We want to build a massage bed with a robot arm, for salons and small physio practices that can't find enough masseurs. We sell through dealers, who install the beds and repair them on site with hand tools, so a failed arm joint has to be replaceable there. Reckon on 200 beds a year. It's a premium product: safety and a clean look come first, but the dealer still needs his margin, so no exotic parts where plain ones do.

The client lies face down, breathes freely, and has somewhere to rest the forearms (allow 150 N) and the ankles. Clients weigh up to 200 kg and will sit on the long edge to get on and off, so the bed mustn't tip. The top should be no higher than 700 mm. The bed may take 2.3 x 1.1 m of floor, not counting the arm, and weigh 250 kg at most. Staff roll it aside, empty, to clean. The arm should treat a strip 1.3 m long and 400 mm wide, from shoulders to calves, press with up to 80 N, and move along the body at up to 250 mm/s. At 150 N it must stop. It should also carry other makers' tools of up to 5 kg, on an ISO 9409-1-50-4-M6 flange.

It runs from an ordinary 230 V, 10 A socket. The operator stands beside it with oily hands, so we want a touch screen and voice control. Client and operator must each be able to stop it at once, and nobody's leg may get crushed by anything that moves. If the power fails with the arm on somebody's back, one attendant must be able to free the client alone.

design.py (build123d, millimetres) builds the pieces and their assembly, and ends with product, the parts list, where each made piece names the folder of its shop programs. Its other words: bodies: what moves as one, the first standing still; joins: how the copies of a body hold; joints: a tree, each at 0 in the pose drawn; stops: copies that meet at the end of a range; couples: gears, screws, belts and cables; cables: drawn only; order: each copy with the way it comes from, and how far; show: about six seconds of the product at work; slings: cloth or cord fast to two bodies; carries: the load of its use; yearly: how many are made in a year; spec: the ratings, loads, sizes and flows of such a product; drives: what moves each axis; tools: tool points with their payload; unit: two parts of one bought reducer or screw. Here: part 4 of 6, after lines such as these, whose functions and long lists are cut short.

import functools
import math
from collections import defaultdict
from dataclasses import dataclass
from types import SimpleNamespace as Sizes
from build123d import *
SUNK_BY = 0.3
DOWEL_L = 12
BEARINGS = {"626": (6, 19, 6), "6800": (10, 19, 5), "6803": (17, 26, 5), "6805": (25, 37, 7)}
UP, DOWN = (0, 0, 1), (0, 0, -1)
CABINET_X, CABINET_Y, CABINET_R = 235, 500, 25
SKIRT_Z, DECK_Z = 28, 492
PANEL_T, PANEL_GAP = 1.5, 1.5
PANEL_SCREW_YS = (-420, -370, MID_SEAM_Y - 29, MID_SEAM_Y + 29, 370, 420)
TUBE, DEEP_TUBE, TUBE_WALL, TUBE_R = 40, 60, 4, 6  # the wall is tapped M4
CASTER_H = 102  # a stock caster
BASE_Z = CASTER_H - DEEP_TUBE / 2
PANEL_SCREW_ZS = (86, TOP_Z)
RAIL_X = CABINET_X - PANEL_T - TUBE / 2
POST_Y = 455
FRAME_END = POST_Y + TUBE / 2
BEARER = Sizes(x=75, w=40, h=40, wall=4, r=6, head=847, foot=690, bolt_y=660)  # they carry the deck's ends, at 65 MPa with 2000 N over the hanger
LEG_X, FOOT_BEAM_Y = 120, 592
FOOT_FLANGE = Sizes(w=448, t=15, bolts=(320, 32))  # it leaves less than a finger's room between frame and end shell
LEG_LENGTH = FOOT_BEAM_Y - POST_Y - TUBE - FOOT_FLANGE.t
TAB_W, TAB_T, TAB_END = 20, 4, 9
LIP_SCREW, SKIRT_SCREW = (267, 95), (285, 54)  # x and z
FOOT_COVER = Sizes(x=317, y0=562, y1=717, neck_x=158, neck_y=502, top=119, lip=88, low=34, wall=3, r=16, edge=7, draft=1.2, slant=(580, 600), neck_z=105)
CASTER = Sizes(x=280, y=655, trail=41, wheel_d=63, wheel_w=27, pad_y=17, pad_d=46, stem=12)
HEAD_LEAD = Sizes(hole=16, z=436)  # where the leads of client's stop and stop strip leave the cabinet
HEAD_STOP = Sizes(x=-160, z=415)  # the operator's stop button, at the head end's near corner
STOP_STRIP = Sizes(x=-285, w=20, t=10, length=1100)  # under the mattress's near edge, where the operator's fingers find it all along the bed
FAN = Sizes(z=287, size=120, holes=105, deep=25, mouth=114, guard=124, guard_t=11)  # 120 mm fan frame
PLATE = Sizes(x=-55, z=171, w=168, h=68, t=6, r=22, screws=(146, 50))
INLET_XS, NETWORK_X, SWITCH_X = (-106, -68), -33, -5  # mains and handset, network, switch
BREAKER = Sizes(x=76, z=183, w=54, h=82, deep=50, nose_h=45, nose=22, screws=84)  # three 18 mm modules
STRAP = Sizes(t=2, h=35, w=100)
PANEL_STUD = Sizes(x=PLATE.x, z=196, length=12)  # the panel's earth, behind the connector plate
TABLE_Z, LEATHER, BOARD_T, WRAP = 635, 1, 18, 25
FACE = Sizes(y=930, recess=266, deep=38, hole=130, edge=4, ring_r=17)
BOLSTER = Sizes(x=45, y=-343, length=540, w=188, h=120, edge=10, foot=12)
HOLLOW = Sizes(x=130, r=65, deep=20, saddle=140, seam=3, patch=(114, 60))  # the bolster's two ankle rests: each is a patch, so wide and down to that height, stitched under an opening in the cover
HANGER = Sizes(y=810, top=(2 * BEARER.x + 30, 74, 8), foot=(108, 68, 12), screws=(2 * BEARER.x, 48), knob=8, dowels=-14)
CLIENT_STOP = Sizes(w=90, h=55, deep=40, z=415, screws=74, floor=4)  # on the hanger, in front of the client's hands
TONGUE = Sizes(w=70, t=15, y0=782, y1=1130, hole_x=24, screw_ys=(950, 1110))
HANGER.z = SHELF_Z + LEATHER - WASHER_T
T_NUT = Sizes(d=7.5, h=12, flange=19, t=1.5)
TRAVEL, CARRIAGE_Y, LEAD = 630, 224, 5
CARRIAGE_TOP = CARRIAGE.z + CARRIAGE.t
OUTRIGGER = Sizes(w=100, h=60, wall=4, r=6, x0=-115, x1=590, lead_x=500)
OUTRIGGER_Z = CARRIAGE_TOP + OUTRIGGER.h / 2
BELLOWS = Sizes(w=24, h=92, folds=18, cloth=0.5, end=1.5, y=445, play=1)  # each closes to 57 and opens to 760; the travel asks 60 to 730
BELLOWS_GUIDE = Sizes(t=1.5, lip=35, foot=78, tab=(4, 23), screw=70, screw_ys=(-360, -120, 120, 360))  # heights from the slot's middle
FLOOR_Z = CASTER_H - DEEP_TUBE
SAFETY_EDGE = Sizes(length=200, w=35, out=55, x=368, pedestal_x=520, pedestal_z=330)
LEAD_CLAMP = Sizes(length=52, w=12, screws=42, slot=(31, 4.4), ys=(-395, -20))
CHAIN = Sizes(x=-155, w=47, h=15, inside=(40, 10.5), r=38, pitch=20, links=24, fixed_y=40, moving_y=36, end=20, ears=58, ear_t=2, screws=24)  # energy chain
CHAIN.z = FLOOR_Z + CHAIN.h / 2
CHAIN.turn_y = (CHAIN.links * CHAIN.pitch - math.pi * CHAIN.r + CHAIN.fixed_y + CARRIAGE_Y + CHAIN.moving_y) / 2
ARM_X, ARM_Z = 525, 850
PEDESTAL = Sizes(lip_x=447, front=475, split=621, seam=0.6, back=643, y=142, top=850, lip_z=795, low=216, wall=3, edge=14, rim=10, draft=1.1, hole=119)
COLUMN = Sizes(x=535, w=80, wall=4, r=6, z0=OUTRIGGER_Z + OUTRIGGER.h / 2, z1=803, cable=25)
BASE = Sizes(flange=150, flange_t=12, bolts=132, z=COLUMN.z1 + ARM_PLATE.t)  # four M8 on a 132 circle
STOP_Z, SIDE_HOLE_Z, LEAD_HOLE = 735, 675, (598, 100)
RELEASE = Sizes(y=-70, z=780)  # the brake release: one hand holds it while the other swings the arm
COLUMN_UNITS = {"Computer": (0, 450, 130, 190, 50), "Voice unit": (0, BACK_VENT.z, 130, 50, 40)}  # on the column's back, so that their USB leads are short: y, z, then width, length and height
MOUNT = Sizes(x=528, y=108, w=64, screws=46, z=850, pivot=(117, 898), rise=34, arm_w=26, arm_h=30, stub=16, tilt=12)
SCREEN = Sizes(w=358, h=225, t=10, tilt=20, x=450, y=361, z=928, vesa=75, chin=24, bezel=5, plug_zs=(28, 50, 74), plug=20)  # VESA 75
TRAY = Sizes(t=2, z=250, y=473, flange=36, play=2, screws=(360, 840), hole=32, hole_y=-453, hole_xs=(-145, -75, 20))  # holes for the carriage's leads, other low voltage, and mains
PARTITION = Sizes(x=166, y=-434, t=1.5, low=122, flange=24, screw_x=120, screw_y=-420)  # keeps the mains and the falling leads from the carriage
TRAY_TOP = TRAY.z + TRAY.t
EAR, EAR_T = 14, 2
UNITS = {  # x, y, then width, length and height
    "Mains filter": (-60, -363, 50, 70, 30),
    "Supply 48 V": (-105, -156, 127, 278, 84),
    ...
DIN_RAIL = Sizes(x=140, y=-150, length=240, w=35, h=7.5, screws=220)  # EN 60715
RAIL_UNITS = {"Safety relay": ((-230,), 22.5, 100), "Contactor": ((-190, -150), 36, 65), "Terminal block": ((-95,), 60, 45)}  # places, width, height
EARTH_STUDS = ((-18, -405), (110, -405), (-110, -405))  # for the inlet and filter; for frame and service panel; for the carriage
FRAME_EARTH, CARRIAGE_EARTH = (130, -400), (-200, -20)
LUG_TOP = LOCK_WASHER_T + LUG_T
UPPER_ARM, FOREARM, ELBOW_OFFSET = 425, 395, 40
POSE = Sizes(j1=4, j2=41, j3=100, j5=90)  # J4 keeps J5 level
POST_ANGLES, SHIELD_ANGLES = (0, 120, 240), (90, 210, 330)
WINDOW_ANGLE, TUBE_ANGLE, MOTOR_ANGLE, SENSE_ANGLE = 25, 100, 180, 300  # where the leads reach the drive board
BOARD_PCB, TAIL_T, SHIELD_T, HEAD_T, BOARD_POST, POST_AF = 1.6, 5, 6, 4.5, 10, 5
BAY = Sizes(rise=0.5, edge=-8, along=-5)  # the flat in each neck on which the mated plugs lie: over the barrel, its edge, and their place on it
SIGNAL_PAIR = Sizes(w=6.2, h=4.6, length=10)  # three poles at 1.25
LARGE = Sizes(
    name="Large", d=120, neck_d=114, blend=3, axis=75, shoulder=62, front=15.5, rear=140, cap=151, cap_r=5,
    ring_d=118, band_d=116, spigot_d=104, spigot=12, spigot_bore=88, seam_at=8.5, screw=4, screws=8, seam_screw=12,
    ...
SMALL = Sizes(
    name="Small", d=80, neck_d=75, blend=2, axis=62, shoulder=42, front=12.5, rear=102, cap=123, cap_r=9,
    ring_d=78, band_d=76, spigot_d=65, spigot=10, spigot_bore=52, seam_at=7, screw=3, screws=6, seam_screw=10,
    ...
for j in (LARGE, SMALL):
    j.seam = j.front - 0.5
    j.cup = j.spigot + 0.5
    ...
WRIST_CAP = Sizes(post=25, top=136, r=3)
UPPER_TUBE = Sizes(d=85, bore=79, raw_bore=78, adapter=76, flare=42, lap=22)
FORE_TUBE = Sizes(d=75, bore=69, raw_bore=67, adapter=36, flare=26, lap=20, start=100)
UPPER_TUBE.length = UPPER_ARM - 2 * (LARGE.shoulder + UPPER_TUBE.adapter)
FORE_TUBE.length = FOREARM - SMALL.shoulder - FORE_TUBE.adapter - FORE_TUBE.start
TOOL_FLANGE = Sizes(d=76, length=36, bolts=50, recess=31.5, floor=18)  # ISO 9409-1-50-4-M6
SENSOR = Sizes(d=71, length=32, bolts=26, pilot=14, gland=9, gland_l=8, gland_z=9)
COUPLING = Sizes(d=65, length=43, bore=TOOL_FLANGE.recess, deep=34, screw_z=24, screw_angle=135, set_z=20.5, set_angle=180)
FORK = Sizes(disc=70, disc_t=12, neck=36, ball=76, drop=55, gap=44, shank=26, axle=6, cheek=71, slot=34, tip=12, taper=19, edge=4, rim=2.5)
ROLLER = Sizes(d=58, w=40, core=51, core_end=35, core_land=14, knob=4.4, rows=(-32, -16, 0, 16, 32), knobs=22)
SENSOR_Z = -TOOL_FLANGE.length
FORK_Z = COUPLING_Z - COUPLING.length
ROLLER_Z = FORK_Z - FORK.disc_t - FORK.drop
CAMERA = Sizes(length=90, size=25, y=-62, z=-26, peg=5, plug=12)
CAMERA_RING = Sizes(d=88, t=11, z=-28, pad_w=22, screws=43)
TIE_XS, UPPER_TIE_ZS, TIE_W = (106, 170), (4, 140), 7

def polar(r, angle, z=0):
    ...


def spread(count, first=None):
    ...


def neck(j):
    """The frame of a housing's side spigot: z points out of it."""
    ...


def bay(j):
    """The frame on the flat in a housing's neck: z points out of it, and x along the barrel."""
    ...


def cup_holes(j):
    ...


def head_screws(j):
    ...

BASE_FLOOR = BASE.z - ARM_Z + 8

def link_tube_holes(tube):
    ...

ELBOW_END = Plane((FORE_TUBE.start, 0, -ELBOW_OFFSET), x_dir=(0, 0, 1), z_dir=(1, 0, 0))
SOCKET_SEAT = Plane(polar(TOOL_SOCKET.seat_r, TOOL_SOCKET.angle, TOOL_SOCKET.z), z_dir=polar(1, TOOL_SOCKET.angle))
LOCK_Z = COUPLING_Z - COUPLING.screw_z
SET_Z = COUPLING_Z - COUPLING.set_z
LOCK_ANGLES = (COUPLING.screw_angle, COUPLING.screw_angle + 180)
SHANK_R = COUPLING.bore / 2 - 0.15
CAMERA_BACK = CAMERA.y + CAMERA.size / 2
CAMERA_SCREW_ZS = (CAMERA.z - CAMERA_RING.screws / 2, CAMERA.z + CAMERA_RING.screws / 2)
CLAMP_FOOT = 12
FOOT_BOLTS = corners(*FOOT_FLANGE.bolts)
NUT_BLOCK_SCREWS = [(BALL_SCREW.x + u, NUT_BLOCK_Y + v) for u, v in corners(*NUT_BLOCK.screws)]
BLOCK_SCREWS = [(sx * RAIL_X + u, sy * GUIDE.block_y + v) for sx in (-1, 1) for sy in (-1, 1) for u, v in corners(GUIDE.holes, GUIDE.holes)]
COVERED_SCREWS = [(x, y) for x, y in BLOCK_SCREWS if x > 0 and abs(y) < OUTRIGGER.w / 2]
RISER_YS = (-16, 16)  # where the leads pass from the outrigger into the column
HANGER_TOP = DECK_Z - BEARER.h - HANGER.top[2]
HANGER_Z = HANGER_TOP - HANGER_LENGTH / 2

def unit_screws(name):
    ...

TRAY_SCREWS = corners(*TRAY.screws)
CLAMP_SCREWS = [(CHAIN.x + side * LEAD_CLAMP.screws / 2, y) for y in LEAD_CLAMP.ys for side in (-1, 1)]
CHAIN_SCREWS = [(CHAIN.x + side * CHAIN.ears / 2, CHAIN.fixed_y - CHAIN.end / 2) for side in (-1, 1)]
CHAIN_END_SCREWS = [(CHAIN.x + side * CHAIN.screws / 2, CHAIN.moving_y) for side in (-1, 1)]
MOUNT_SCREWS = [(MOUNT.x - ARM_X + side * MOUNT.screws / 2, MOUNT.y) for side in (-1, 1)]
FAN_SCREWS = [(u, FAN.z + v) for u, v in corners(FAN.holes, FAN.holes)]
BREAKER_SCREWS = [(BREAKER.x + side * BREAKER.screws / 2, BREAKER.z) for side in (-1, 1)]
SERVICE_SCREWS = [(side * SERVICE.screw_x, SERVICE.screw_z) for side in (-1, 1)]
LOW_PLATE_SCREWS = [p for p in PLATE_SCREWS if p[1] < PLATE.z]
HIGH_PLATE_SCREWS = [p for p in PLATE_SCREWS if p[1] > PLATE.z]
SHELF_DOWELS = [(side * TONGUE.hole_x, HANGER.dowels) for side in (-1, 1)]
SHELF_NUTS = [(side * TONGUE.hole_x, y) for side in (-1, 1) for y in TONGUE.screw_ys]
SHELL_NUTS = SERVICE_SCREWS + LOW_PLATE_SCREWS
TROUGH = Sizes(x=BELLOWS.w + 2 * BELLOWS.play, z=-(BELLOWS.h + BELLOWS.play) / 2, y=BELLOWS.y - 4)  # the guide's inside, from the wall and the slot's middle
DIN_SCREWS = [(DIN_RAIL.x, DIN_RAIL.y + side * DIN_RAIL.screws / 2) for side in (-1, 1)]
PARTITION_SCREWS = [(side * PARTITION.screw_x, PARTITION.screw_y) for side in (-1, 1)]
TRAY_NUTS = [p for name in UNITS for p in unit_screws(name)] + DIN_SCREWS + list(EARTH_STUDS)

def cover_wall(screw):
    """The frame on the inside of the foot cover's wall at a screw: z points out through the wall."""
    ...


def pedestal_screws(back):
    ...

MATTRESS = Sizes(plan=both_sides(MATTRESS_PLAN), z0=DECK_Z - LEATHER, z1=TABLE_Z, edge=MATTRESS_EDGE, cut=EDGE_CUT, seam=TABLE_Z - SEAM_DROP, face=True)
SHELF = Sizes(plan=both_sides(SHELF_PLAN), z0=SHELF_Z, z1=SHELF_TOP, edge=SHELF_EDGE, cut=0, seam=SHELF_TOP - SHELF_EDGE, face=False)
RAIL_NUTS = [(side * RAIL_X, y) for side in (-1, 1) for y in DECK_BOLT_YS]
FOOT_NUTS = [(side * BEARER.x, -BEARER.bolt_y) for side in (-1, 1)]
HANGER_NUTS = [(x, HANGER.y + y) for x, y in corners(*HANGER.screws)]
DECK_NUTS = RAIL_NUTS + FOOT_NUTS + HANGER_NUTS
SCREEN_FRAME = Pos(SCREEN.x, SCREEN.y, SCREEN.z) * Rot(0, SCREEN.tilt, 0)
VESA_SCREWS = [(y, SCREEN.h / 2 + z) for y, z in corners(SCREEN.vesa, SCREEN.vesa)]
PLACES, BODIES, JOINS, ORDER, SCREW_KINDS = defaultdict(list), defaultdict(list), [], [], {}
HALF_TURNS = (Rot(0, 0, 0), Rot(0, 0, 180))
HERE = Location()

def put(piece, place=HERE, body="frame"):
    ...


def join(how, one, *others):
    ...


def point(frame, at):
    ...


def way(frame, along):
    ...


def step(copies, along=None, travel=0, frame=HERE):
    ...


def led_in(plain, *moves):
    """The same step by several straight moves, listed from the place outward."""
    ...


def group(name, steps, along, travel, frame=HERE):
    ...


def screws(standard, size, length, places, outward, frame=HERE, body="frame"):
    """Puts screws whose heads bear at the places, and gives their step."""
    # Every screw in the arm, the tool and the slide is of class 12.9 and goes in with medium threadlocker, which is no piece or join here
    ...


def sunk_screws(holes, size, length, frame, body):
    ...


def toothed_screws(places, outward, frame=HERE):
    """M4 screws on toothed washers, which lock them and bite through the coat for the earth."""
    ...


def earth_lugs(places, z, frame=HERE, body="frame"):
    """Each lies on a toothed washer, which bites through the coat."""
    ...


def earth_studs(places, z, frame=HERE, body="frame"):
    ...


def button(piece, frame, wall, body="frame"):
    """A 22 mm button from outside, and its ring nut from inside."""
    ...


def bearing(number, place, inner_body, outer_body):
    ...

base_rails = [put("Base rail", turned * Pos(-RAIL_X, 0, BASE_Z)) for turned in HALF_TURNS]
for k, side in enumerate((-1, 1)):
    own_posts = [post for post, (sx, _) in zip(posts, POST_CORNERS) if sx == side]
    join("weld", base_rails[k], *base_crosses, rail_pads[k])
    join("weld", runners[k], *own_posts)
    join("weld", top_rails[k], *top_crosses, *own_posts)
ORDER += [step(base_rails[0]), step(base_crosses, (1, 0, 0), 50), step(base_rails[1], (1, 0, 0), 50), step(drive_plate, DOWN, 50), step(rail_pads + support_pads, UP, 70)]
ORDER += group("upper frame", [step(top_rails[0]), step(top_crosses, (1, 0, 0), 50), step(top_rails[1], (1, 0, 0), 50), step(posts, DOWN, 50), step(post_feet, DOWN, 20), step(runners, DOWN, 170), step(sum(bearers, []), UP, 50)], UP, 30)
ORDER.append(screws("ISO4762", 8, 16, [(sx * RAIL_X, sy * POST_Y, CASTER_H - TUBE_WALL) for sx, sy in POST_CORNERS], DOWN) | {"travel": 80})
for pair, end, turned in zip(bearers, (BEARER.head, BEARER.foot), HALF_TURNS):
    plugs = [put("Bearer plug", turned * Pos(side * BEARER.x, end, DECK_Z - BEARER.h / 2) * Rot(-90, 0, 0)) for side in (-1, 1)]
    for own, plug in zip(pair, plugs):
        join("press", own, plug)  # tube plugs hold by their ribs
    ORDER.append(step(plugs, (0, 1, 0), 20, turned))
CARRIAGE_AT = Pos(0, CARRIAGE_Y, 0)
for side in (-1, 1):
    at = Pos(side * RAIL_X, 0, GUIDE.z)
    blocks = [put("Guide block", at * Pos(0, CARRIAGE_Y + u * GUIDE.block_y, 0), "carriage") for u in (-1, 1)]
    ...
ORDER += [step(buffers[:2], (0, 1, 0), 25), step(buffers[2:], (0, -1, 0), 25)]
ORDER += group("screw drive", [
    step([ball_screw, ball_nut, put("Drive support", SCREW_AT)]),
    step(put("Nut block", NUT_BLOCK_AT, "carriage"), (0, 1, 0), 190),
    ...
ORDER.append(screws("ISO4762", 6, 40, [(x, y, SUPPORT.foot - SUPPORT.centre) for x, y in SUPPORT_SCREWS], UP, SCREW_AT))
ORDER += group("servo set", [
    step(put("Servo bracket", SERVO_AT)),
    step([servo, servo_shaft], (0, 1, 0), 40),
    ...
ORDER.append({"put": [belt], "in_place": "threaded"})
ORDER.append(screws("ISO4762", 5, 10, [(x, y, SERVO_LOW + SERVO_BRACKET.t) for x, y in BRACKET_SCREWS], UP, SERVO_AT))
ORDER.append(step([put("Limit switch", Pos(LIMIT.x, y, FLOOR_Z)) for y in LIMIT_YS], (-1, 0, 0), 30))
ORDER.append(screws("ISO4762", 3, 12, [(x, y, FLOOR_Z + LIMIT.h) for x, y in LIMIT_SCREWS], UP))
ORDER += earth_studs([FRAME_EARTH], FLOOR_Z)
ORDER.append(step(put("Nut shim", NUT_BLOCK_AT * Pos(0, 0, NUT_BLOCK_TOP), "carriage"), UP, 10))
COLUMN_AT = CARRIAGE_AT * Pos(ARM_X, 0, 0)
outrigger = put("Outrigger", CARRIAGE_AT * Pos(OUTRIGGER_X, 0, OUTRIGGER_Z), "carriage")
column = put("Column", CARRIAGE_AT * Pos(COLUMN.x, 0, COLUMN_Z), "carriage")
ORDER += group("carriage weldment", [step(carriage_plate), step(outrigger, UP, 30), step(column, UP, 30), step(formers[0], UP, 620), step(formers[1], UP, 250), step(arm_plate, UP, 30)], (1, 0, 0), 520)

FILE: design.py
risers = [put("Column grommet", COLUMN_AT * Pos(0, y, COLUMN.z0 - OUTRIGGER.wall), "carriage") for y in RISER_YS]
side_grommet = put("Column grommet", COLUMN_AT * Location(Plane((0, COLUMN.w / 2 - COLUMN.wall, SIDE_HOLE_Z), z_dir=(0, 1, 0))), "carriage")
edge_grommets = [put("Column grommet", CARRIAGE_AT * Location(Plane((OUTRIGGER.lead_x, side * (OUTRIGGER.w / 2 - OUTRIGGER.wall), OUTRIGGER_Z), z_dir=(0, side, 0))), "carriage") for side in (-1, 1)]
join("snap", outrigger, *risers, *edge_grommets)

join("snap", column, side_grommet)
ORDER += [{"put": risers, "path": [[0, 0, -12], [100, 0, 0]]}, step([side_grommet, edge_grommets[1]], (0, 1, 0), 12), step(edge_grommets[0], (0, -1, 0), 12)]
outrigger_plug = put("Outrigger plug", CARRIAGE_AT * Location(Plane((OUTRIGGER.x1, 0, OUTRIGGER_Z), x_dir=(0, 1, 0), z_dir=(1, 0, 0))), "carriage")
join("press", outrigger, outrigger_plug)
ORDER.append(step(outrigger_plug, (1, 0, 0), 20))
ORDER.append(screws("ISO4762", 4, 14, [(x, y, CARRIAGE_TOP) for x, y in BLOCK_SCREWS if (x, y) not in COVERED_SCREWS], UP, CARRIAGE_AT, "carriage"))
ORDER.append(led_in(screws("ISO4762", 4, 14, [(x, y, CARRIAGE_TOP) for x, y in COVERED_SCREWS], UP, CARRIAGE_AT, "carriage"), (0, 0, 78), (100, 0, 0)))
ORDER.append(screws("ISO4762", 5, 20, [(x, y, CARRIAGE_TOP) for x, y in NUT_BLOCK_SCREWS], UP, CARRIAGE_AT, "carriage") | {"travel": 85})
ORDER += earth_studs([CARRIAGE_EARTH], CARRIAGE_TOP, CARRIAGE_AT, "carriage")
for turned in HALF_TURNS:  # a foot or ankle in the outrigger's way stops the drives
    at = CARRIAGE_AT * Pos(SAFETY_EDGE.x, 0, OUTRIGGER_Z) * turned
    join("glue", outrigger, edge := put("Safety edge", at * Pos(0, OUTRIGGER.w / 2, 0), "carriage"))
    ORDER.append(step(edge, (0, 1, 0), 20, at))

# ---------------------------------------------------------------- tray
tray = put("Tray", Pos(0, 0, TRAY.z))
grommets = [put("Tray grommet", Pos(x, TRAY.hole_y, TRAY.z)) for x in TRAY.hole_xs]
nuts_under = [put("Clinch nut", Pos(x, y, TRAY.z) * Rot(180, 0, 0)) for x, y in TRAY_NUTS]
partition = put("Partition", Pos(0, 0, TRAY.z))
partition_nuts = [put("Clinch nut", Pos(x, y, TRAY.z - PARTITION.t) * Rot(180, 0, 0)) for x, y in PARTITION_SCREWS]
join("press", tray, *nuts_under)
join("press", partition, *partition_nuts)
join("snap", tray, *grommets)
din_rail = put("Mounting rail", Pos(DIN_RAIL.x, DIN_RAIL.y, TRAY_TOP))
rail_units = [put(name, Pos(DIN_RAIL.x, y, TRAY_TOP)) for name, (ys, _, _) in RAIL_UNITS.items() for y in ys]
join("snap", din_rail, *rail_units)
ORDER += group("electrics", [
    step(tray),
    step(nuts_under, DOWN, 10),
    step(grommets, UP, 10),
    *group("partition", [step(partition), step(partition_nuts, DOWN, 10)], DOWN, 20),
    screws("ISO4762", 4, 6, [(x, y, TRAY_TOP) for x, y in PARTITION_SCREWS], UP),
    step([put(name, Pos(x, y, TRAY_TOP)) for name, (x, y, *_) in UNITS.items()], UP, 50),
    screws("ISO4762", 4, 6, [(x, y, TRAY_TOP + EAR_T) for name in UNITS for x, y in unit_screws(name)], UP),
    step(din_rail, UP, 50),
    screws("ISO4762", 4, 6, [(x, y, TRAY_TOP + 1) for x, y in DIN_SCREWS], UP),
    *earth_studs(EARTH_STUDS, TRAY_TOP),
], (0, -1, 0), 980)
ORDER.append(screws("ISO4762", 4, 6, [(x, y, TRAY_TOP) for x, y in TRAY_SCREWS], UP))
ORDER.append(step(rail_units, UP, 260))

# ---------------------------------------------------------------- end shells, feet and casters
end_shells = [put("Foot end shell", Pos(0, -CABINET_Y, 0)), put("Head end shell", Rot(0, 0, 180) * Pos(0, -CABINET_Y, 0))]
shell_nuts = [put("Clinch nut", Location(Plane((x, PANEL_T - CABINET_Y, z), z_dir=(0, 1, 0)))) for x, z in SHELL_NUTS]
join("press", end_shells[0], *shell_nuts)
ORDER += group("foot end", [step(end_shells[0]), step(shell_nuts, (0, 1, 0), 10)], (0, -1, 0), 320)
shell_grommet = put("Shell grommet", Location(Plane((0, CABINET_Y - PANEL_T, HEAD_LEAD.z), z_dir=(0, 1, 0))))
join("snap", end_shells[1], shell_grommet)
HEAD_STOP_AT = Location(Plane((HEAD_STOP.x, CABINET_Y, HEAD_STOP.z), z_dir=(0, 1, 0)))
ORDER += group("head end", [step(end_shells[1]), step(shell_grommet, (0, 1, 0), 10), *button("Stop button", HEAD_STOP_AT, PANEL_T)], (0, 1, 0), 480)
CASTERS = []
for turned, end in zip(HALF_TURNS, ("head", "foot")):
    flange = put("Foot flange", turned * Pos(0, POST_Y + TUBE / 2 + FOOT_FLANGE.t, BASE_Z) * Rot(90, 0, 0))
    legs = [put("Leg", turned * Pos(side * LEG_X, FOOT_BEAM_Y - TUBE / 2 - LEG_LENGTH / 2, BASE_Z)) for side in (-1, 1)]
    beam = put("Foot beam", turned * Pos(0, FOOT_BEAM_Y, BASE_Z))
    plate = put("Foot plate", turned * Pos(0, CASTER.y, CASTER_H))
    tabs = [put(name, turned * Location(wall) * Pos(0, 0, -TAB_T)) for name, screw in (("Lip tab", LIP_SCREW), ("Skirt tab", SKIRT_SCREW)) for wall in cover_wall(screw)]
    for leg in legs:
        join("weld", leg, flange, beam)
    join("weld", plate, beam, *tabs)
    steps = [step(beam), step(legs, (0, -1, 0), 30, turned), step(flange, (0, -1, 0), 30, turned), step(plate, UP, 30), step(tabs, DOWN, 30)]
    for side in (-1, 1):
        at, name = Pos((turned * Pos(side * CASTER.x, CASTER.y, 0)).position), f"caster {len(CASTERS) + 1}"
        parts = [put("Caster stem", at), put("Caster fork", at, name), put("Caster wheel", at * Pos(0, -CASTER.trail, CASTER.wheel_d / 2), name + " wheel")]
        steps.append(step(parts + [put(piece, at * Pos(0, CASTER.pad_y, 0), name) for piece in ("Caster pad", "Caster thumbwheel")], DOWN, 70))
        CASTERS.append((name, at))  # the thumbwheel screws the pad down to park the bed; both are drawn raised and fast to the fork
    ORDER += group(f"{end} foot", steps, DOWN, 120)
    for side in (-1, 1):
        bolts = screws("ISO4762", 8, 16, [(x, FRAME_END - TUBE_WALL, BASE_Z + z) for x, z in FOOT_BOLTS if x * side > 0], (0, -1, 0), turned)
        ORDER.append(led_in(bolts, *[point(turned, move) for move in ((0, -100, 0), (0, 0, 110), (side * 120, 0, 0))]))
for turned in HALF_TURNS:
    ORDER.append(step(put("Foot cover", turned), UP, 90))
    for screw, standard, seat in ((LIP_SCREW, "ISO7380", FOOT_COVER.wall), (SKIRT_SCREW, "ISO10642", FOOT_COVER.wall - SUNK_BY)):
        ORDER.append(screws(standard, 4, 8, [wall.origin + wall.z_dir * seat for wall in cover_wall(screw)], cover_wall(screw)[0].z_dir, turned))
lights = [put("Light strip", Pos(side * RAIL_X, 0, CASTER_H - DEEP_TUBE)) for side in (-1, 1)]
for rail, light in zip(base_rails, lights):
    join("glue", rail, light)
ORDER.append(step(lights, DOWN, 30))

# ---------------------------------------------------------------- energy chain, threaded in under the carriage with its leads
CHAIN_AT = Pos(CHAIN.x, 0, CHAIN.z)
OVER_THE_RAIL = ((0, 0, 110), (0, 30, 0), (-160, 0, 0))
ORDER += [
    {"put": [put("Energy chain", CHAIN_AT), put("Energy chain end", CARRIAGE_AT * CHAIN_AT * Pos(0, CHAIN.moving_y, 2 * CHAIN.r), "carriage")], "in_place": "threaded"},
    led_in(screws("ISO4762", 4, 6, [(x, y, FLOOR_Z + CHAIN.ear_t) for x, y in CHAIN_SCREWS], UP), *OVER_THE_RAIL),
    led_in(screws("ISO4762", 4, 14, [(x, y, CARRIAGE_TOP) for x, y in CHAIN_END_SCREWS], UP, CARRIAGE_AT, "carriage"), (0, 0, 30), (-160, 0, 0)),
    led_in(step([put("Lead clamp", Pos(CHAIN.x, y, FLOOR_Z)) for y in LEAD_CLAMP.ys]), *OVER_THE_RAIL),
    led_in(screws("ISO4762", 4, 20, [(x, y, FLOOR_Z + CHAIN.h) for x, y in CLAMP_SCREWS], UP), *OVER_THE_RAIL),
]

# ---------------------------------------------------------------- service panel, in its own frame: z points out of the cabinet
PANEL_AT = Pos(0, -CABINET_Y, 0) * Rot(90, 0, 0)
PLATE_FACE = PANEL_T + PLATE.t
service_panel, connector_plate = put("Service panel", PANEL_AT), put("Connector plate", PANEL_AT * Pos(0, 0, PANEL_T))
panel_nuts = [put("Clinch nut", PANEL_AT * Pos(x, z, 0) * Rot(180, 0, 0)) for x, z in HIGH_PLATE_SCREWS]
network, switch = put("Network socket", PANEL_AT * Pos(NETWORK_X, PLATE.z, PLATE_FACE)), put("Power switch", PANEL_AT * Pos(SWITCH_X, PLATE.z, PLATE_FACE) * Rot(0, 0, 90))
STUD_AT = PANEL_AT * Pos(PANEL_STUD.x, PANEL_STUD.z, 0) * Rot(0, 180, 0)
earth_stud = put("Earth stud", STUD_AT * Pos(0, 0, -PANEL_T))
join("press", service_panel, *panel_nuts, earth_stud)
join("snap", connector_plate, network, switch)
BREAKER_AT = PANEL_AT * Pos(BREAKER.x, BREAKER.z, 0)
strap = put("Breaker strap", BREAKER_AT * Rot(180, 0, 0))
strap_nuts = [put("Clinch nut", PANEL_AT * Pos(x, z, -STRAP.t) * Rot(180, 0, 0)) for x, z in BREAKER_SCREWS]
join("press", strap, *strap_nuts)
ORDER += group("service panel", [
    step(service_panel),
    step(panel_nuts, DOWN, 10, PANEL_AT),
    step(earth_stud, UP, 15, PANEL_AT),
    *earth_lugs([(0, 0)], 0, STUD_AT),
    step(put("Nut M4", STUD_AT * Pos(0, 0, LUG_TOP)), UP, 15, STUD_AT),
    step([put(piece, PANEL_AT * Pos(0, FAN.z, PANEL_T)) for piece in ("Fan guard", "Fan filter")], UP, 20, PANEL_AT),
    step(put("Fan", PANEL_AT * Pos(0, FAN.z, 0) * Rot(180, 0, 0)), DOWN, 20, PANEL_AT),
    screws("ISO4762", 4, 35, [(x, z, -FAN.deep) for x, z in FAN_SCREWS], DOWN, PANEL_AT),
    step([put("Breaker", BREAKER_AT), put("Breaker lever", BREAKER_AT * Pos(0, 0, BREAKER.nose))], DOWN, 60, PANEL_AT),
    *group("strap", [step(strap), step(strap_nuts, DOWN, 10, PANEL_AT)], DOWN, 60, PANEL_AT),
    *toothed_screws([(x, z, PANEL_T) for x, z in BREAKER_SCREWS], UP, PANEL_AT),
    step(connector_plate, UP, 20, PANEL_AT),
    screws("ISO7380", 4, 10, [(x, z, PLATE_FACE) for x, z in HIGH_PLATE_SCREWS], UP, PANEL_AT),
    step([put(piece, PANEL_AT * Pos(x, PLATE.z, PLATE_FACE)) for piece, x in zip(("Mains socket", "Handset socket"), INLET_XS)], UP, 30, PANEL_AT),
    step([network, switch], UP, 30, PANEL_AT),
], UP, 70, PANEL_AT)
ORDER.append(screws("ISO7380", 4, 12, [(x, z, PLATE_FACE) for x, z in LOW_PLATE_SCREWS], UP, PANEL_AT))
ORDER.append(screws("ISO7380", 4, 6, [(x, z, PANEL_T) for x, z in SERVICE_SCREWS], UP, PANEL_AT))


# ---------------------------------------------------------------- upholstered top and forearm shelf
def upholster(p, board, foam, top, facing, borders, nuts):
    board, foam, top, facing, *borders = (put(piece) for piece in (board, foam, top, facing, *borders))
    t_nuts = [put("T-nut", Pos(x, y, p.z0 + LEATHER + BOARD_T + T_NUT.t)) for x, y in nuts]
    join("press", board, *t_nuts)  # T-nuts hold by their prongs
    join("glue", board, foam, facing)  # the facing is drawn under the board, glued and also stapled
    for seam_mate in (top, facing):
        join("sew", seam_mate, *borders)
    join("sew", *borders)
    return [step(board), step(t_nuts, UP, 20), step(foam, UP, 30), *[step(strip, UP, 160) for strip in borders], step(top, UP, 30), step(facing, DOWN, 10)]


lining = [put(piece, Pos(0, FACE.y, 0)) for piece in ("Face lining", "Face recess floor", "Face hole sleeve", "Face hole facing")]
for one, other in zip(["Mattress top-1", *lining], lining):
    join("sew", one, other)
join("glue", "Deck-1", lining[-1])
ORDER += group("mattress", upholster(MATTRESS, "Deck", "Mattress foam", "Mattress top", "Mattress facing", ("Mattress border", "Far mattress border"), DECK_NUTS)
               + [step(lining[2], UP, 160), step(lining[1], UP, 50), step(lining[0], UP, 50), step(lining[3], DOWN, 10)], UP, 60)
for side in (-1, 1):
    ORDER.append(led_in(screws("ISO4762", 6, 20, [(x, y, DECK_Z - TUBE_WALL) for x, y in RAIL_NUTS if x * side > 0], DOWN), (0, 0, -60), (side * 130, 0, 0)))
ORDER.append(screws("ISO4762", 6, 20, [(x, y, DECK_Z - BEARER.wall) for x, y in FOOT_NUTS], DOWN) | {"travel": 60})
hanger = put("Hanger", Pos(0, HANGER.y, HANGER_Z))
hanger_ends = [put("Hanger top", Pos(0, HANGER.y, HANGER_TOP)), put("Hanger foot", Pos(0, HANGER.y, HANGER.z))]
join("weld", hanger, *hanger_ends)
shelf_dowels = [put("Dowel", Pos(x, HANGER.y + y, HANGER.z - DOWEL_L / 3)) for x, y in SHELF_DOWELS]  # they keep the shelf from swivelling on its knob
join("press", hanger_ends[1], *shelf_dowels)
ORDER += group("hanger", [step(hanger), step(hanger_ends[0], UP, 20), step(hanger_ends[1], DOWN, 20), step(shelf_dowels, DOWN, 15)], DOWN, 30)
ORDER.append(screws("ISO4762", 6, 65, [(x, y, HANGER_TOP) for x, y in HANGER_NUTS], DOWN))
CLIENT_STOP_AT = Location(Plane((0, HANGER.y + OUTRIGGER.h / 2, CLIENT_STOP.z), x_dir=(1, 0, 0), z_dir=(0, 1, 0)))
ORDER.append(step([put("Client stop box", CLIENT_STOP_AT), put("Client stop button", CLIENT_STOP_AT * Pos(0, 0, CLIENT_STOP.deep))], (0, 1, 0), 30))
ORDER.append(screws("ISO4762", 4, 8, [(side * CLIENT_STOP.screws / 2, 0, CLIENT_STOP.floor) for side in (-1, 1)], UP, CLIENT_STOP_AT) | {"travel": 50})
ORDER += group("shelf", upholster(SHELF, "Shelf board", "Shelf foam", "Shelf top", "Shelf facing", ["Shelf border"], SHELF_NUTS) + [
    step([put("Washer", Pos(x, y, HANGER.z)) for x, y in SHELF_NUTS], DOWN, 10),
    step(put("Shelf tongue", Pos(0, 0, HANGER.z - TONGUE.t)), DOWN, 20),
    screws("ISO4762", 6, 35, [(x, y, HANGER.z - TONGUE.t) for x, y in SHELF_NUTS], DOWN),
], DOWN, 90)
ORDER.append(step(put("Star knob", Pos(0, HANGER.y + HANGER.knob, HANGER.z - TONGUE.t)), DOWN, 30))

# ---------------------------------------------------------------- side panels
SIDE_AT = Location(Plane((PANEL_T - CABINET_X, 0, 0), x_dir=(0, -1, 0), z_dir=(-1, 0, 0)))
ORDER.append(step([put("Long side panel", SIDE_AT), put("Short side panel", SIDE_AT)], (-1, 0, 0), 40))
GUIDE_SCREWS = {side: [(CABINET_X + BELLOWS_GUIDE.t, y, OUTRIGGER_Z + side * BELLOWS_GUIDE.screw) for y in BELLOWS_GUIDE.screw_ys] for side in (-1, 1)}
for side, piece, at in ((-1, "Far skirt panel", SIDE_AT), (1, "Far panel", Pos(-CABINET_X, 0, 0))):
    panel, nuts = put(piece, HALF_TURNS[1] * at), [put("Clinch nut", Location(Plane((CABINET_X - PANEL_T, y, z), z_dir=(-1, 0, 0)))) for _, y, z in GUIDE_SCREWS[side]]
    join("press", panel, *nuts)
    ORDER += group(piece.lower(), [step(panel), step(nuts, (-1, 0, 0), 10)], (1, 0, 0), 60)
for turned in HALF_TURNS:
    ORDER += toothed_screws([(-CABINET_X, y, z) for y in PANEL_SCREW_YS for z in PANEL_SCREW_ZS], (-1, 0, 0), turned)
join("glue", "Deck-1", stop_strip := put("Stop strip", Pos(STOP_STRIP.x, 0, DECK_Z)))
ORDER.append(step(stop_strip, DOWN, 20))

# ---------------------------------------------------------------- bellows, which close the outrigger's slot on both sides of it
guides = [put("Bellows guide", Pos(CABINET_X, 0, OUTRIGGER_Z) * Rot(tip, 0, 0)) for tip in (0, 180)]
BELLOWS_AT = Pos(CABINET_X + TROUGH.x / 2, 0, OUTRIGGER_Z)
slot_covers = [put(piece, BELLOWS_AT * Pos(0, y, 0), "carriage") for piece, y in (("Foot bellows", -BELLOWS.y), ("Head bellows", CARRIAGE_Y + OUTRIGGER.w / 2))]
for cover in slot_covers:
    join("glue", cover, outrigger, *guides)  # by the self-adhesive hook-and-loop tape on its end plates
ORDER += [step(guides[0], (1, 0, 0), 40), *toothed_screws(GUIDE_SCREWS[-1], (1, 0, 0)), step(slot_covers, UP, 100), step(guides[1], UP, 60), *toothed_screws(GUIDE_SCREWS[1], (1, 0, 0))]

# ---------------------------------------------------------------- arm base, pedestal shells and screen
BASE_AT = COLUMN_AT * Pos(0, 0, ARM_Z)


def bus_pairs(j, seat, frame, body, fed_from_neck):
    """The power pair lies mated on foam tape, and the signal pair on top of it. The half on the live side is the socket."""
    at = frame * Pos(BAY.along, -j.window_y, 0) * HALF_TURNS[fed_from_neck]
    steps = []
    for name, place in ((f"{j.name} power", at), ("Bus", at * Pos(0, 0, j.pair.h))):
        socket, plug = put(f"{name} socket", place, body), put(f"{name} plug", place, body)
        join("glue", seat, socket)
        join("press", socket, plug)
        steps += group(f"{socket} mated", [step(socket), step(plug, (-1, 0, 0), 12, at)], UP, 45, at)
        seat = socket
    return steps


BASE_BAY = BASE_AT * Pos(0, 0, BASE_FLOOR) * HALF_TURNS[1]
arm_base = put("Arm base", BASE_AT, "carriage")
ORDER += [step(arm_base, UP, 20), *bus_pairs(LARGE, arm_base, BASE_BAY, "carriage", False)]
ORDER.append(screws("ISO4762", 8, 25, [polar(BASE.bolts / 2, a, BASE.z + BASE.flange_t) for a in spread(4)], UP, COLUMN_AT, "carriage"))
# The front shell goes on before the arm; the back shell is the one that opens for service
pedestal_front = put("Pedestal front", CARRIAGE_AT, "carriage")
ORDER.append({"put": [pedestal_front], "path": [[0, 0, LARGE.spigot + 4], [-25, 0, 0], [0, 0, 680]]})
ORDER.append(screws("ISO7380", 4, 8, pedestal_screws(False), (-1, 0, 0), CARRIAGE_AT, "carriage"))
FLANK_Y = PEDESTAL.y - (PEDESTAL.split - PEDESTAL.seam / 2 - SAFETY_EDGE.pedestal_x) * math.tan(math.radians(PEDESTAL.draft))
for side in (-1, 1):  # the pedestal leads the outrigger, so it has an edge at shin height on each flank
    at = CARRIAGE_AT * Pos(SAFETY_EDGE.pedestal_x, side * FLANK_Y, SAFETY_EDGE.pedestal_z) * Rot(0, 0, side * PEDESTAL.draft) * HALF_TURNS[side < 0] * Rot(0, 90, 0)
    join("glue", pedestal_front, edge := put("Safety edge", at, "carriage"))
    ORDER.append(step(edge, (0, 1, 0), 20, at))
COLUMN_BACK = CARRIAGE_AT * Location(Plane((COLUMN.x + COLUMN.w / 2, 0, 0), x_dir=(0, 1, 0), z_dir=(1, 0, 0)))
ORDER.append(step([put(name, COLUMN_BACK * Pos(y, z, 0), "carriage") for name, (y, z, *_) in COLUMN_UNITS.items()], UP, 80, COLUMN_BACK))
ORDER.append(screws("ISO4762", 4, 6, [(y, z, EAR_T) for name in COLUMN_UNITS for y, z in unit_screws(name)], UP, COLUMN_BACK, "carriage"))
STOP_AT, RELEASE_AT = (CARRIAGE_AT * Location(Plane((PEDESTAL.back, y, z), z_dir=(1, 0, 0))) for y, z in ((0, STOP_Z), (RELEASE.y, RELEASE.z)))
ORDER += group("pedestal back", [step(put("Pedestal back", CARRIAGE_AT, "carriage")), *button("Stop button", STOP_AT, PEDESTAL.wall, "carriage"),
                                 *button("Release button", RELEASE_AT, PEDESTAL.wall, "carriage")], (1, 0, 0), 70)
ORDER.append(screws("ISO7380", 4, 8, pedestal_screws(True), (1, 0, 0), CARRIAGE_AT, "carriage"))
ORDER.append(step([put("Screen spacer", COLUMN_AT * Pos(x, y, BASE.z), "carriage") for x, y in MOUNT_SCREWS], UP, 60))
MOUNT_AT, SCREEN_AT = CARRIAGE_AT * Pos(MOUNT.x, 0, 0), CARRIAGE_AT * SCREEN_FRAME
screen_arm, screen_head = put("Screen arm", MOUNT_AT, "carriage"), put("Screen head", SCREEN_AT, "screen")
ORDER.append(step([put("Screen base", MOUNT_AT, "carriage"), screen_arm, put("Cable channel", MOUNT_AT, "carriage"), screen_head], UP, 40))
ORDER.append(screws("ISO4762", 6, 50, [(x, y, MOUNT.z + 7) for x, y in MOUNT_SCREWS], UP, COLUMN_AT, "carriage"))
screen = put("Screen", SCREEN_AT, "screen")
ORDER.append(step([screen, put("Screen glass", SCREEN_AT, "screen")], (-1, 0, 0), 30, SCREEN_AT))
ORDER.append(screws("ISO4762", 4, 8, [(SCREEN.t + 3, y, z) for y, z in VESA_SCREWS], (1, 0, 0), SCREEN_AT, "screen"))
screen_plugs = [put("Screen plug", SCREEN_AT * Pos(0, -SCREEN.w / 2, z), "screen") for z in SCREEN.plug_zs]
join("press", screen, *screen_plugs)  # USB plugs hold by the socket's springs
ORDER.append(step(screen_plugs, (0, -1, 0), 12))

# ---------------------------------------------------------------- the arm's chain: each joint has an output frame and a housing frame
J4 = POSE.j3 - POSE.j2 - 90
OUT, CASE = {1: BASE_AT}, {}
CASE[1] = OUT[1] * Rot(0, 0, POSE.j1 - 90)
OUT[2] = CASE[1] * neck(LARGE)
CASE[2] = OUT[2] * Rot(0, 0, -POSE.j2)
CASE[3] = CASE[2] * Pos(UPPER_ARM, 0, 0) * Rot(0, 0, 180)
OUT[3] = CASE[3] * Rot(0, 0, 180 + POSE.j3)
CASE[4] = OUT[3] * Pos(FOREARM, 0, -ELBOW_OFFSET) * Rot(0, 180, 0) * Pos(0, 0, -SMALL.axis)
OUT[4] = CASE[4] * Rot(0, 0, J4)
CASE[5] = OUT[4] * neck(SMALL).inverse()
OUT[5] = CASE[5] * Rot(0, 0, POSE.j5)
CASE[6] = OUT[5] * neck(SMALL).inverse()
OUT[6] = HAND = CASE[6]
SIZE = {1: LARGE, 2: LARGE, 3: LARGE, 4: SMALL, 5: SMALL, 6: SMALL}
CASE_BODY = {1: "shoulder", 2: "upper arm", 3: "upper arm", 4: "forearm", 5: "wrist 1", 6: "wrist 2"}
OUT_BODY = {1: "carriage", 2: "shoulder", 3: "forearm", 4: "wrist 1", 5: "wrist 2", 6: "hand"}
PARTS = {}


def module(n):
    """Puts the pieces of joint n, and gives the steps that build it."""
    j, case, out, fixed, moving, spinning = SIZE[n], CASE[n], OUT[n], CASE_BODY[n], OUT_BODY[n], f"J{n} rotor"
    on_case = lambda piece, z=0, body=fixed: put(f"{j.name} {piece}", case * Pos(0, 0, z), body)
    on_output = lambda piece: put(f"{j.name} {piece}", out, moving)
    rear = lambda parts, travel=j.rear: step(parts, UP, travel, case)
    front = lambda parts, travel=j.rear: step(parts, DOWN, travel, case)
    standoffs = lambda length, z: rear([put(f"Standoff {length}", case * Pos(polar(j.post_bolts / 2, a, z)), fixed) for a in POST_ANGLES], 60)
    p = PARTS[n] = Sizes(housing=on_case("housing"), stator=on_case("stator"), shield=on_case("end shield"), tail=on_case("tail plate", j.tail),
                         flexspline=on_case("flexspline"), spline=on_output("circular spline"), flange=on_output("output flange"), tube=on_output("cable tube"), output_ring=on_output("output encoder ring"))
    p.shaft, p.rotor, p.wave, p.tube_seal, p.disc, p.motor_ring = (on_case(piece, 0, spinning) for piece in ("rotor shaft", "rotor", "wave generator", "tube seal", "brake disc", "motor encoder ring"))
    first, second = (bearing(j.bearing, case * Pos(0, 0, z), spinning, fixed) for z in (j.wall + j.wall_t - BEARINGS[j.bearing][2], j.shield_front))
    third = bearing(j.tail_bearing, case * Pos(0, 0, j.tail), moving, fixed)
    join("glue", p.housing, p.stator)
    join("glue", p.shaft, p.rotor, p.wave)
    bushes = [put(f"{j.name} wire bush", out * Pos(0, 0, z) * Rot(tip, 0, 0), moving) for z, tip in zip(j.tube_ends, (180, 0))]
    join("glue", p.tube, p.flange)
    join("glue", p.shield, second[1])
    seal = on_case("seal")
    join("press", p.housing, seal, first[1])  # the bearings are sealed (2RS); pressed rings also get retaining compound
    join("press", p.wave, p.tube_seal)
    join("press", p.shaft, first[0], second[0])
    join("press", p.tube, third[0], *bushes)
    join("glue", p.shaft, p.motor_ring)  # both encoder rings slide on with medium retaining compound and pull off, which frees brake, tube and reducer for service
    join("glue", p.tube, p.output_ring)
    join("press", p.tail, third[1])
    cap_post = WRIST_CAP.post if n == 6 else j.cap_post
    steps = [
        step(p.housing),
        rear(p.stator),
        *group(f"J{n} rotor set", [step(p.shaft), front(p.rotor), front(first), rear(second)], UP, j.rear, case),
        rear(p.shield),
        screws("ISO4762", 3, 12, [polar(j.shield_bolts / 2, a, j.shield_back) for a in SHIELD_ANGLES], UP, case, fixed),
        front([p.flexspline, on_case("output bearing outer ring"), on_output("output bearing inner ring"), p.spline, p.wave]),
        screws("ISO4762", j.screw, j.gear_screw, [polar(j.gear_bolts / 2, a, j.race_at) for a in spread(j.gear_count)], DOWN, case, fixed),
        front([seal, p.tube_seal], 30),
        *group(f"J{n} output", [step(p.flange), rear(p.tube, 20), front(bushes[0], 20), rear(bushes[1], 10)], DOWN, j.rear, case),
        screws("ISO4762", j.screw, j.flange_screw, [polar(j.flange_bolts / 2, a, j.cup) for a in spread(j.flange_count, 0)], DOWN, out, moving),
        *bus_pairs(j, p.housing, case * bay(j), fixed, n > 2),
        rear([on_case("brake"), p.disc], 70),
        screws("ISO4762", 3, j.brake_screw, [polar(j.brake_bolts / 2, a, j.brake_back) for a in POST_ANGLES], UP, case, fixed),
        rear(p.motor_ring, 60),
        standoffs(j.post, j.shield_back),
        *group(f"J{n} tail", [step(p.tail), rear(third, 10), front(on_case("motor encoder head", j.tail - HEAD_T), 10), rear(on_case("output encoder head", j.tail + TAIL_T), 10),
                              screws("ISO4762", 3, 14, [(x, y, j.tail + TAIL_T + HEAD_T) for x, y, _ in head_screws(j)], UP, case, fixed)], UP, 50, case),
        rear(p.output_ring, 40),
        standoffs(BOARD_POST, j.tail + TAIL_T),
        rear(on_case("drive board", j.board), 30),
        standoffs(cap_post, j.board + BOARD_PCB),
    ]
    if n == 6:
        steps += [rear(put("Wrist sleeve", case, fixed), 40), rear(put("Wrist lid", case, fixed), 10)]
    else:
        steps += [rear(on_case("cap"), 30)]
    top = WRIST_CAP.top if n == 6 else j.cap
    return steps + [screws("ISO10642", 3, 12 if n == 6 else 8, [polar(j.post_bolts / 2, a, top - SUNK_BY) for a in POST_ANGLES], UP, case, fixed)]


def seam(j, frame, body, cup):
    """The screws that hold a spigot in its cup, and the band that hides them."""
    band = put(f"{j.name} seam band", frame, body)
    join("press", cup, band)
    return sunk_screws(cup_holes(j), j.screw, j.seam_screw, frame, body) + [{"put": [band], "in_place": "threaded"}]  # stretched over the joint


def link(name, tube, piece, frame, body, ends):
    """A tube, bonded and screwed onto its two end pieces."""
    copy = put(piece, frame, body)
    join("glue", copy, *ends)
    steps = [step(copy), step(ends[0], DOWN, 30, frame), step(ends[1], UP, 30, frame), *sunk_screws(link_tube_holes(tube), 3, 8, frame, body)]
    return group(name, steps, *((UP, 20, frame) if tube is UPPER_TUBE else (DOWN, 20, OUT[3])))


UPPER_ENDS = [CASE[n] * neck(LARGE) for n in (2, 3)]

FORE_END = CASE[4] * neck(SMALL)
FORE_TUBE_AT = OUT[3] * Location(ELBOW_END)
upper_adapters = [put("Upper arm adapter", at, "upper arm") for at in UPPER_ENDS]
fore_ends = [put("Elbow", OUT[3], "forearm"), put("Forearm adapter", FORE_END, "forearm")]
for n in (1, 2):
    ORDER += group(f"joint {n}", module(n), UP, 20, OUT[n]) + seam(LARGE, OUT[n], OUT_BODY[n], PARTS[n].flange)
ORDER += link("upper link", UPPER_TUBE, "Upper arm tube", UPPER_ENDS[0] * Pos(0, 0, UPPER_TUBE.adapter), "upper arm", upper_adapters) + seam(LARGE, UPPER_ENDS[0], "upper arm", upper_adapters[0])
ORDER += group("joint 3", module(3), DOWN, 20, UPPER_ENDS[1]) + seam(LARGE, UPPER_ENDS[1], "upper arm", upper_adapters[1])
ORDER += link("lower link", FORE_TUBE, "Forearm tube", FORE_TUBE_AT, "forearm", fore_ends) + seam(LARGE, OUT[3], "forearm", PARTS[3].flange)
ORDER += group("joint 4", module(4), DOWN, 20, FORE_END) + seam(SMALL, FORE_END, "forearm", fore_ends[1])
for n in (5, 6):
    ORDER += group(f"joint {n}", module(n), DOWN, 20, OUT[n - 1]) + seam(SMALL, OUT[n - 1], OUT_BODY[n - 1], PARTS[n - 1].flange)
TIES = [FORE_TUBE_AT * Pos(0, 0, x - FORE_TUBE.start + 14) * Rot(0, 0, 90) for x in TIE_XS]
UPPER_TIES = [UPPER_ENDS[0] * Pos(0, 0, UPPER_TUBE.adapter + z) * Rot(0, 0, 115) for z in UPPER_TIE_ZS]
for piece, link_tube_copy, places, body in (("Cable tie", "Forearm tube-1", TIES, "forearm"), ("Long cable tie", "Upper arm tube-1", UPPER_TIES, "upper arm")):
    ties = [put(piece, at, body) for at in places]
    join("tie", link_tube_copy, *ties)
    ORDER.append({"put": ties, "in_place": "tied"})

# ---------------------------------------------------------------- tool
tool_flange, dowel = put("Tool flange", HAND, "hand"), put("Dowel", HAND * Pos(TOOL_FLANGE.bolts / 2, 0, SENSOR_Z - 5.5), "hand")
join("press", tool_flange, dowel)
ORDER += [step(tool_flange, DOWN, 20, HAND), *seam(SMALL, HAND, "hand", PARTS[6].flange), step(dowel, DOWN, 15, HAND)]
ORDER.append(step(put("Tool socket", HAND * Location(SOCKET_SEAT), "hand"), SOCKET_SEAT.z_dir, 15, HAND))
bracket = put("Camera bracket", HAND, "hand")
inserts = [put("Insert", HAND * Location(Plane((0, CAMERA_BACK, z), z_dir=(0, -1, 0))), "hand") for z in CAMERA_SCREW_ZS]
join("press", bracket, *inserts)  # the knurled inserts are set hot
camera, camera_plug = put("Depth camera", HAND * Pos(0, CAMERA.y, CAMERA.z), "hand"), put("Camera plug", HAND * Pos(CAMERA.length / 2, CAMERA.y - 5, CAMERA.z) * Rot(0, 0, 90), "hand")
join("press", camera, camera_plug)
ORDER += group("camera", [
    step(bracket),
    step(inserts, (0, -1, 0), 10, HAND),
    step(camera, (0, -1, 0), 20, HAND),
    step(camera_plug, (1, 0, 0), 12, HAND),
    step(put("Camera clamp", HAND, "hand"), (0, -1, 0), 35, HAND),
    screws("ISO4762", 3, 16, [(0, CAMERA_BACK - CLAMP_FOOT, z) for z in CAMERA_SCREW_ZS], (0, -1, 0), HAND, "hand"),
], DOWN, 50, HAND)
ORDER.append(screws("ISO7380", 4, 12, [(0, CAMERA_RING.d / 2, CAMERA_RING.z + CAMERA_RING.t / 2)], (0, 1, 0), HAND, "hand"))
ORDER.append(step(put("Force sensor", HAND, "hand"), DOWN, 25, HAND))
ORDER.append(screws("ISO4762", 6, 16, [polar(TOOL_FLANGE.bolts / 2, a, SENSOR_Z - 8) for a in spread(4)], DOWN, HAND, "hand"))
ORDER.append(step(put("Tool coupling", HAND, "hand"), DOWN, 10, HAND))
ORDER.append(screws("ISO4762", 4, 16, [polar(SENSOR.bolts / 2, a, FORK_Z + COUPLING.deep) for a in spread(4, 0)], DOWN, HAND, "hand"))
ROLLER_AT = HAND * Pos(0, 0, ROLLER_Z) * Rot(0, 90, 0)
fork, axle, core, roller_skin = put("Roller fork", HAND, "hand"), put("Roller axle", ROLLER_AT, "hand"), put("Roller core", ROLLER_AT, "roller"), put("Roller skin", ROLLER_AT, "roller")
roller_bearings = [bearing("626", ROLLER_AT * Pos(0, 0, z), "hand", "roller") for z in (-ROLLER.w / 2, ROLLER.w / 2 - BEARINGS["626"][2])]
join("overmould", core, roller_skin)
join("press", core, *[outer for _, outer in roller_bearings])
ORDER += group("massage head", [
    step(fork),
    *group("roller set", [step(core), step(roller_skin) | {"in_place": "poured"},  # the skin is compression-moulded over the core
                          step(roller_bearings[0], DOWN, 10, ROLLER_AT), step(roller_bearings[1], UP, 10, ROLLER_AT)], DOWN, 70, HAND),
    step(axle, UP, 80, ROLLER_AT),
    *[screws("ISO7380", 4, 8, [(0, 0, side * FORK.cheek / 2)], (0, 0, side), ROLLER_AT, "hand") for side in (-1, 1)],
], DOWN, 35, HAND)
ORDER += [screws("ISO4762", 5, 20, [polar(COUPLING.d / 2, a, LOCK_Z)], polar(1, a), HAND, "hand") for a in LOCK_ANGLES]
ORDER.append(screws("ISO4026", 4, 16, [polar(SHANK_R + 16, COUPLING.set_angle, SET_Z)], polar(1, COUPLING.set_angle), HAND, "hand"))  # takes up the shank's play

# ---------------------------------------------------------------- loose cushions
RING_AT, BOLSTER_AT = Pos(0, FACE.y, TABLE_Z - FACE.deep), Pos(BOLSTER.x, BOLSTER.y, TABLE_Z)
ring_foam, ring_cover = put("Face ring foam", RING_AT), put("Face ring cover", RING_AT)
bolster_foam, bolster_cover, bolster_base = (put(piece, BOLSTER_AT) for piece in ("Bolster foam", "Bolster cover", "Bolster base"))
bolster_ends = [put("Bolster end", BOLSTER_AT * turned) for turned in HALF_TURNS]
join("glue", ring_foam, ring_cover)
join("glue", bolster_foam, bolster_cover)
ankle_rests = [put("Ankle rest", BOLSTER_AT * Pos(side * HOLLOW.x, 0, 0)) for side in (-1, 1)]
join("glue", bolster_foam, *ankle_rests)
join("sew", bolster_cover, bolster_base, *bolster_ends, *ankle_rests)
join("rests", ring_cover, lining[1])
join("rests", bolster_cover, "Mattress top-1")
ORDER += group("face ring", [step(ring_foam), step(ring_cover, UP, 50)], UP, 50)
ORDER += group("bolster", [step(bolster_foam), step(ankle_rests, UP, 70), step(bolster_cover, (1, 0, 0), 560), step(bolster_ends[0], (1, 0, 0), 20), step(bolster_ends[1], (-1, 0, 0), 20), step(bolster_base, DOWN, 10)], UP, 30)

CABLES = []
ARM_WIRES = (("red rubber", -1), ("white rubber", 0), ("black rubber", 1))  # +48 V, the CAN pair with the release core, 0 V; a twisted pair or a small bundle is drawn as one lead
WIRE_D, WIRE_GAP, SIGNAL_D, CORE_D = SMALL.bus_wire, 0.1, 1.6, 2.8  # the bus is PTFE wire: 2.5 mm2 as far as the elbow, 1.5 mm2 beyond
SOCKET_H, ENTRY_H = 4, 3.5  # where a lead leaves the signal plug and a terminal, above the board
RIBBON = (3, *[LARGE.bus_wire] * 3, 4, CORE_D, 4, 4, SIGNAL_D, 3)  # side by side in the energy chain, all of them chain-rated: to the safety edges, arm, stop button, earth, 24 V, network, release, back from the edges
LOW_LANE = CARRIAGE_TOP + 20
UNDER_PARTITION, DROP_Y = (CASTER_H + PARTITION.low) / 2, TUBE / 2 + 10 - POST_Y  # leads fall behind the partition, and pass under it and the carriage


def run(corners_, d, body="frame", frame=HERE, radius=0):
    """A stretch of cable through corners that are rounded to a little over three diameters."""
    spots, radius = [Vector(c) for c in corners_], radius or 3.1 * d
    legs = [(b - a).normalized() for a, b in zip(spots, spots[1:])]
    marks = [(spots[0], legs[0])]
    for spot, a, b in zip(spots[1:], legs, legs[1:]):
        back = radius * math.tan(math.radians(a.get_angle(b)) / 2)
        marks += [(spot - a * back, a), (spot + b * back, b)]
    marks.append((spots[-1], legs[-1]))
    marks = [m for k, m in enumerate(marks) if k in (0, len(marks) - 1) or min((m[0] - marks[k - 1][0]).length, (m[0] - marks[-1][0]).length) > 0.2 * d]
    return [[body, point(frame, at), way(frame, along)] for at, along in marks]


def mark(at, along, body, frame=HERE):
    return [[body, point(frame, at), way(frame, along)]]


def backward(stretch):
    return [[body, at, [-v for v in along]] for body, at, along in stretch[::-1]]


def cable(d, finish, *stretches):
    CABLES.append({"d": d, "finish": finish, "through": [spot for stretch in stretches for spot in stretch]})


def socket_r(j, d):
    """How far out a terminal or socket stands whose lead comes up through a notch in the board's rim."""
    return j.notch_r - math.ceil(6.2 * d)


def arch(j, offset):
    """From the signal socket over to its notch."""
    r, top = socket_r(j, SIGNAL_D), j.board + BOARD_PCB + SOCKET_H
    return [(r, offset, top), (r, offset, top + 3.1 * SIGNAL_D), (j.notch_r, offset, top + 3.1 * SIGNAL_D)]


def from_pole(j, mouth_r, pole, to_r, offset):
    """Level, out of a side-entry terminal; pole counts from the terminal's middle."""
    z = j.board + BOARD_PCB + ENTRY_H
    return [(mouth_r, pole * j.pole, z), (to_r, offset, z)]


def through_shaft(n, side, d):
    """From the board's terminal down the cable tube and out of the output flange."""
    j, offset = SIZE[n], side * (d + WIRE_GAP)
    inner = run(from_pole(j, j.tube_terminal_r - j.mouth, 2 * side, 0, offset) + [(0, offset, j.tail)], d, CASE_BODY[n], CASE[n] * Rot(0, 0, TUBE_ANGLE))
    return inner + (mark((0, offset, j.web), DOWN, OUT_BODY[n], OUT[n]) if n in (1, 3) else [])


def pair_end(j, side, end):
    """Where a wire leaves the mated pairs, in the frame of their flat. end: 1 on the side of the board, -1 on the other."""
    length, z = (j.pair.length, j.pair.h / 2) if side else (SIGNAL_PAIR.length, j.pair.h + SIGNAL_PAIR.h / 2)
    return Vector(BAY.along + end * length / 2, -j.window_y - side * j.pair.poles / 2, z)


def round_to_axis(j, side, d, end, height):
    """From one end of the pairs by a half turn to the axis, and along it to a height over their flat."""
    start, lane = pair_end(j, side, end), -side * (d + WIRE_GAP)
    x, z = BAY.along + end * (j.pair.length / 2 + 3.2 * d), j.pair.h / 2 + (d + WIRE_GAP) * (side == 0)
    return [start, (x, start.Y, z), (x, lane, z), (0, lane, z), (0, lane, height)]


def to_pairs(n, side):
    """From the board's terminal round its rim, and through the hole in the neck to the pairs."""
    j = SIZE[n]
    d, y, end = j.bus_wire, j.window_y + side * (j.bus_wire + WIRE_GAP), (bay(j) * Pos(pair_end(j, side, 1))).position
    notch = [(Rot(0, 0, WINDOW_ANGLE) * Pos(at)).position for at in from_pole(j, socket_r(j, WIRE_D) + j.mouth, 2 * side, j.notch_r, side * (d + WIRE_GAP))]
    return run([*notch, (notch[-1].X, y, j.board - 8), (j.room_d / 2 - 5 - 3.6 * d, y, j.window), (end.X, y, j.window), end], d, CASE_BODY[n], CASE[n])


def from_plug(n, side, d):
    """From the pairs in joint n's neck out along the neck's axis. The slack that lets them be mated lies coiled beside the flat, and is left out"""
    j = SIZE[n]
    return run(round_to_axis(j, side, d, -1, j.shoulder + j.web + 3 - j.d / 2 - BAY.rise), d, CASE_BODY[n], CASE[n] * bay(j))
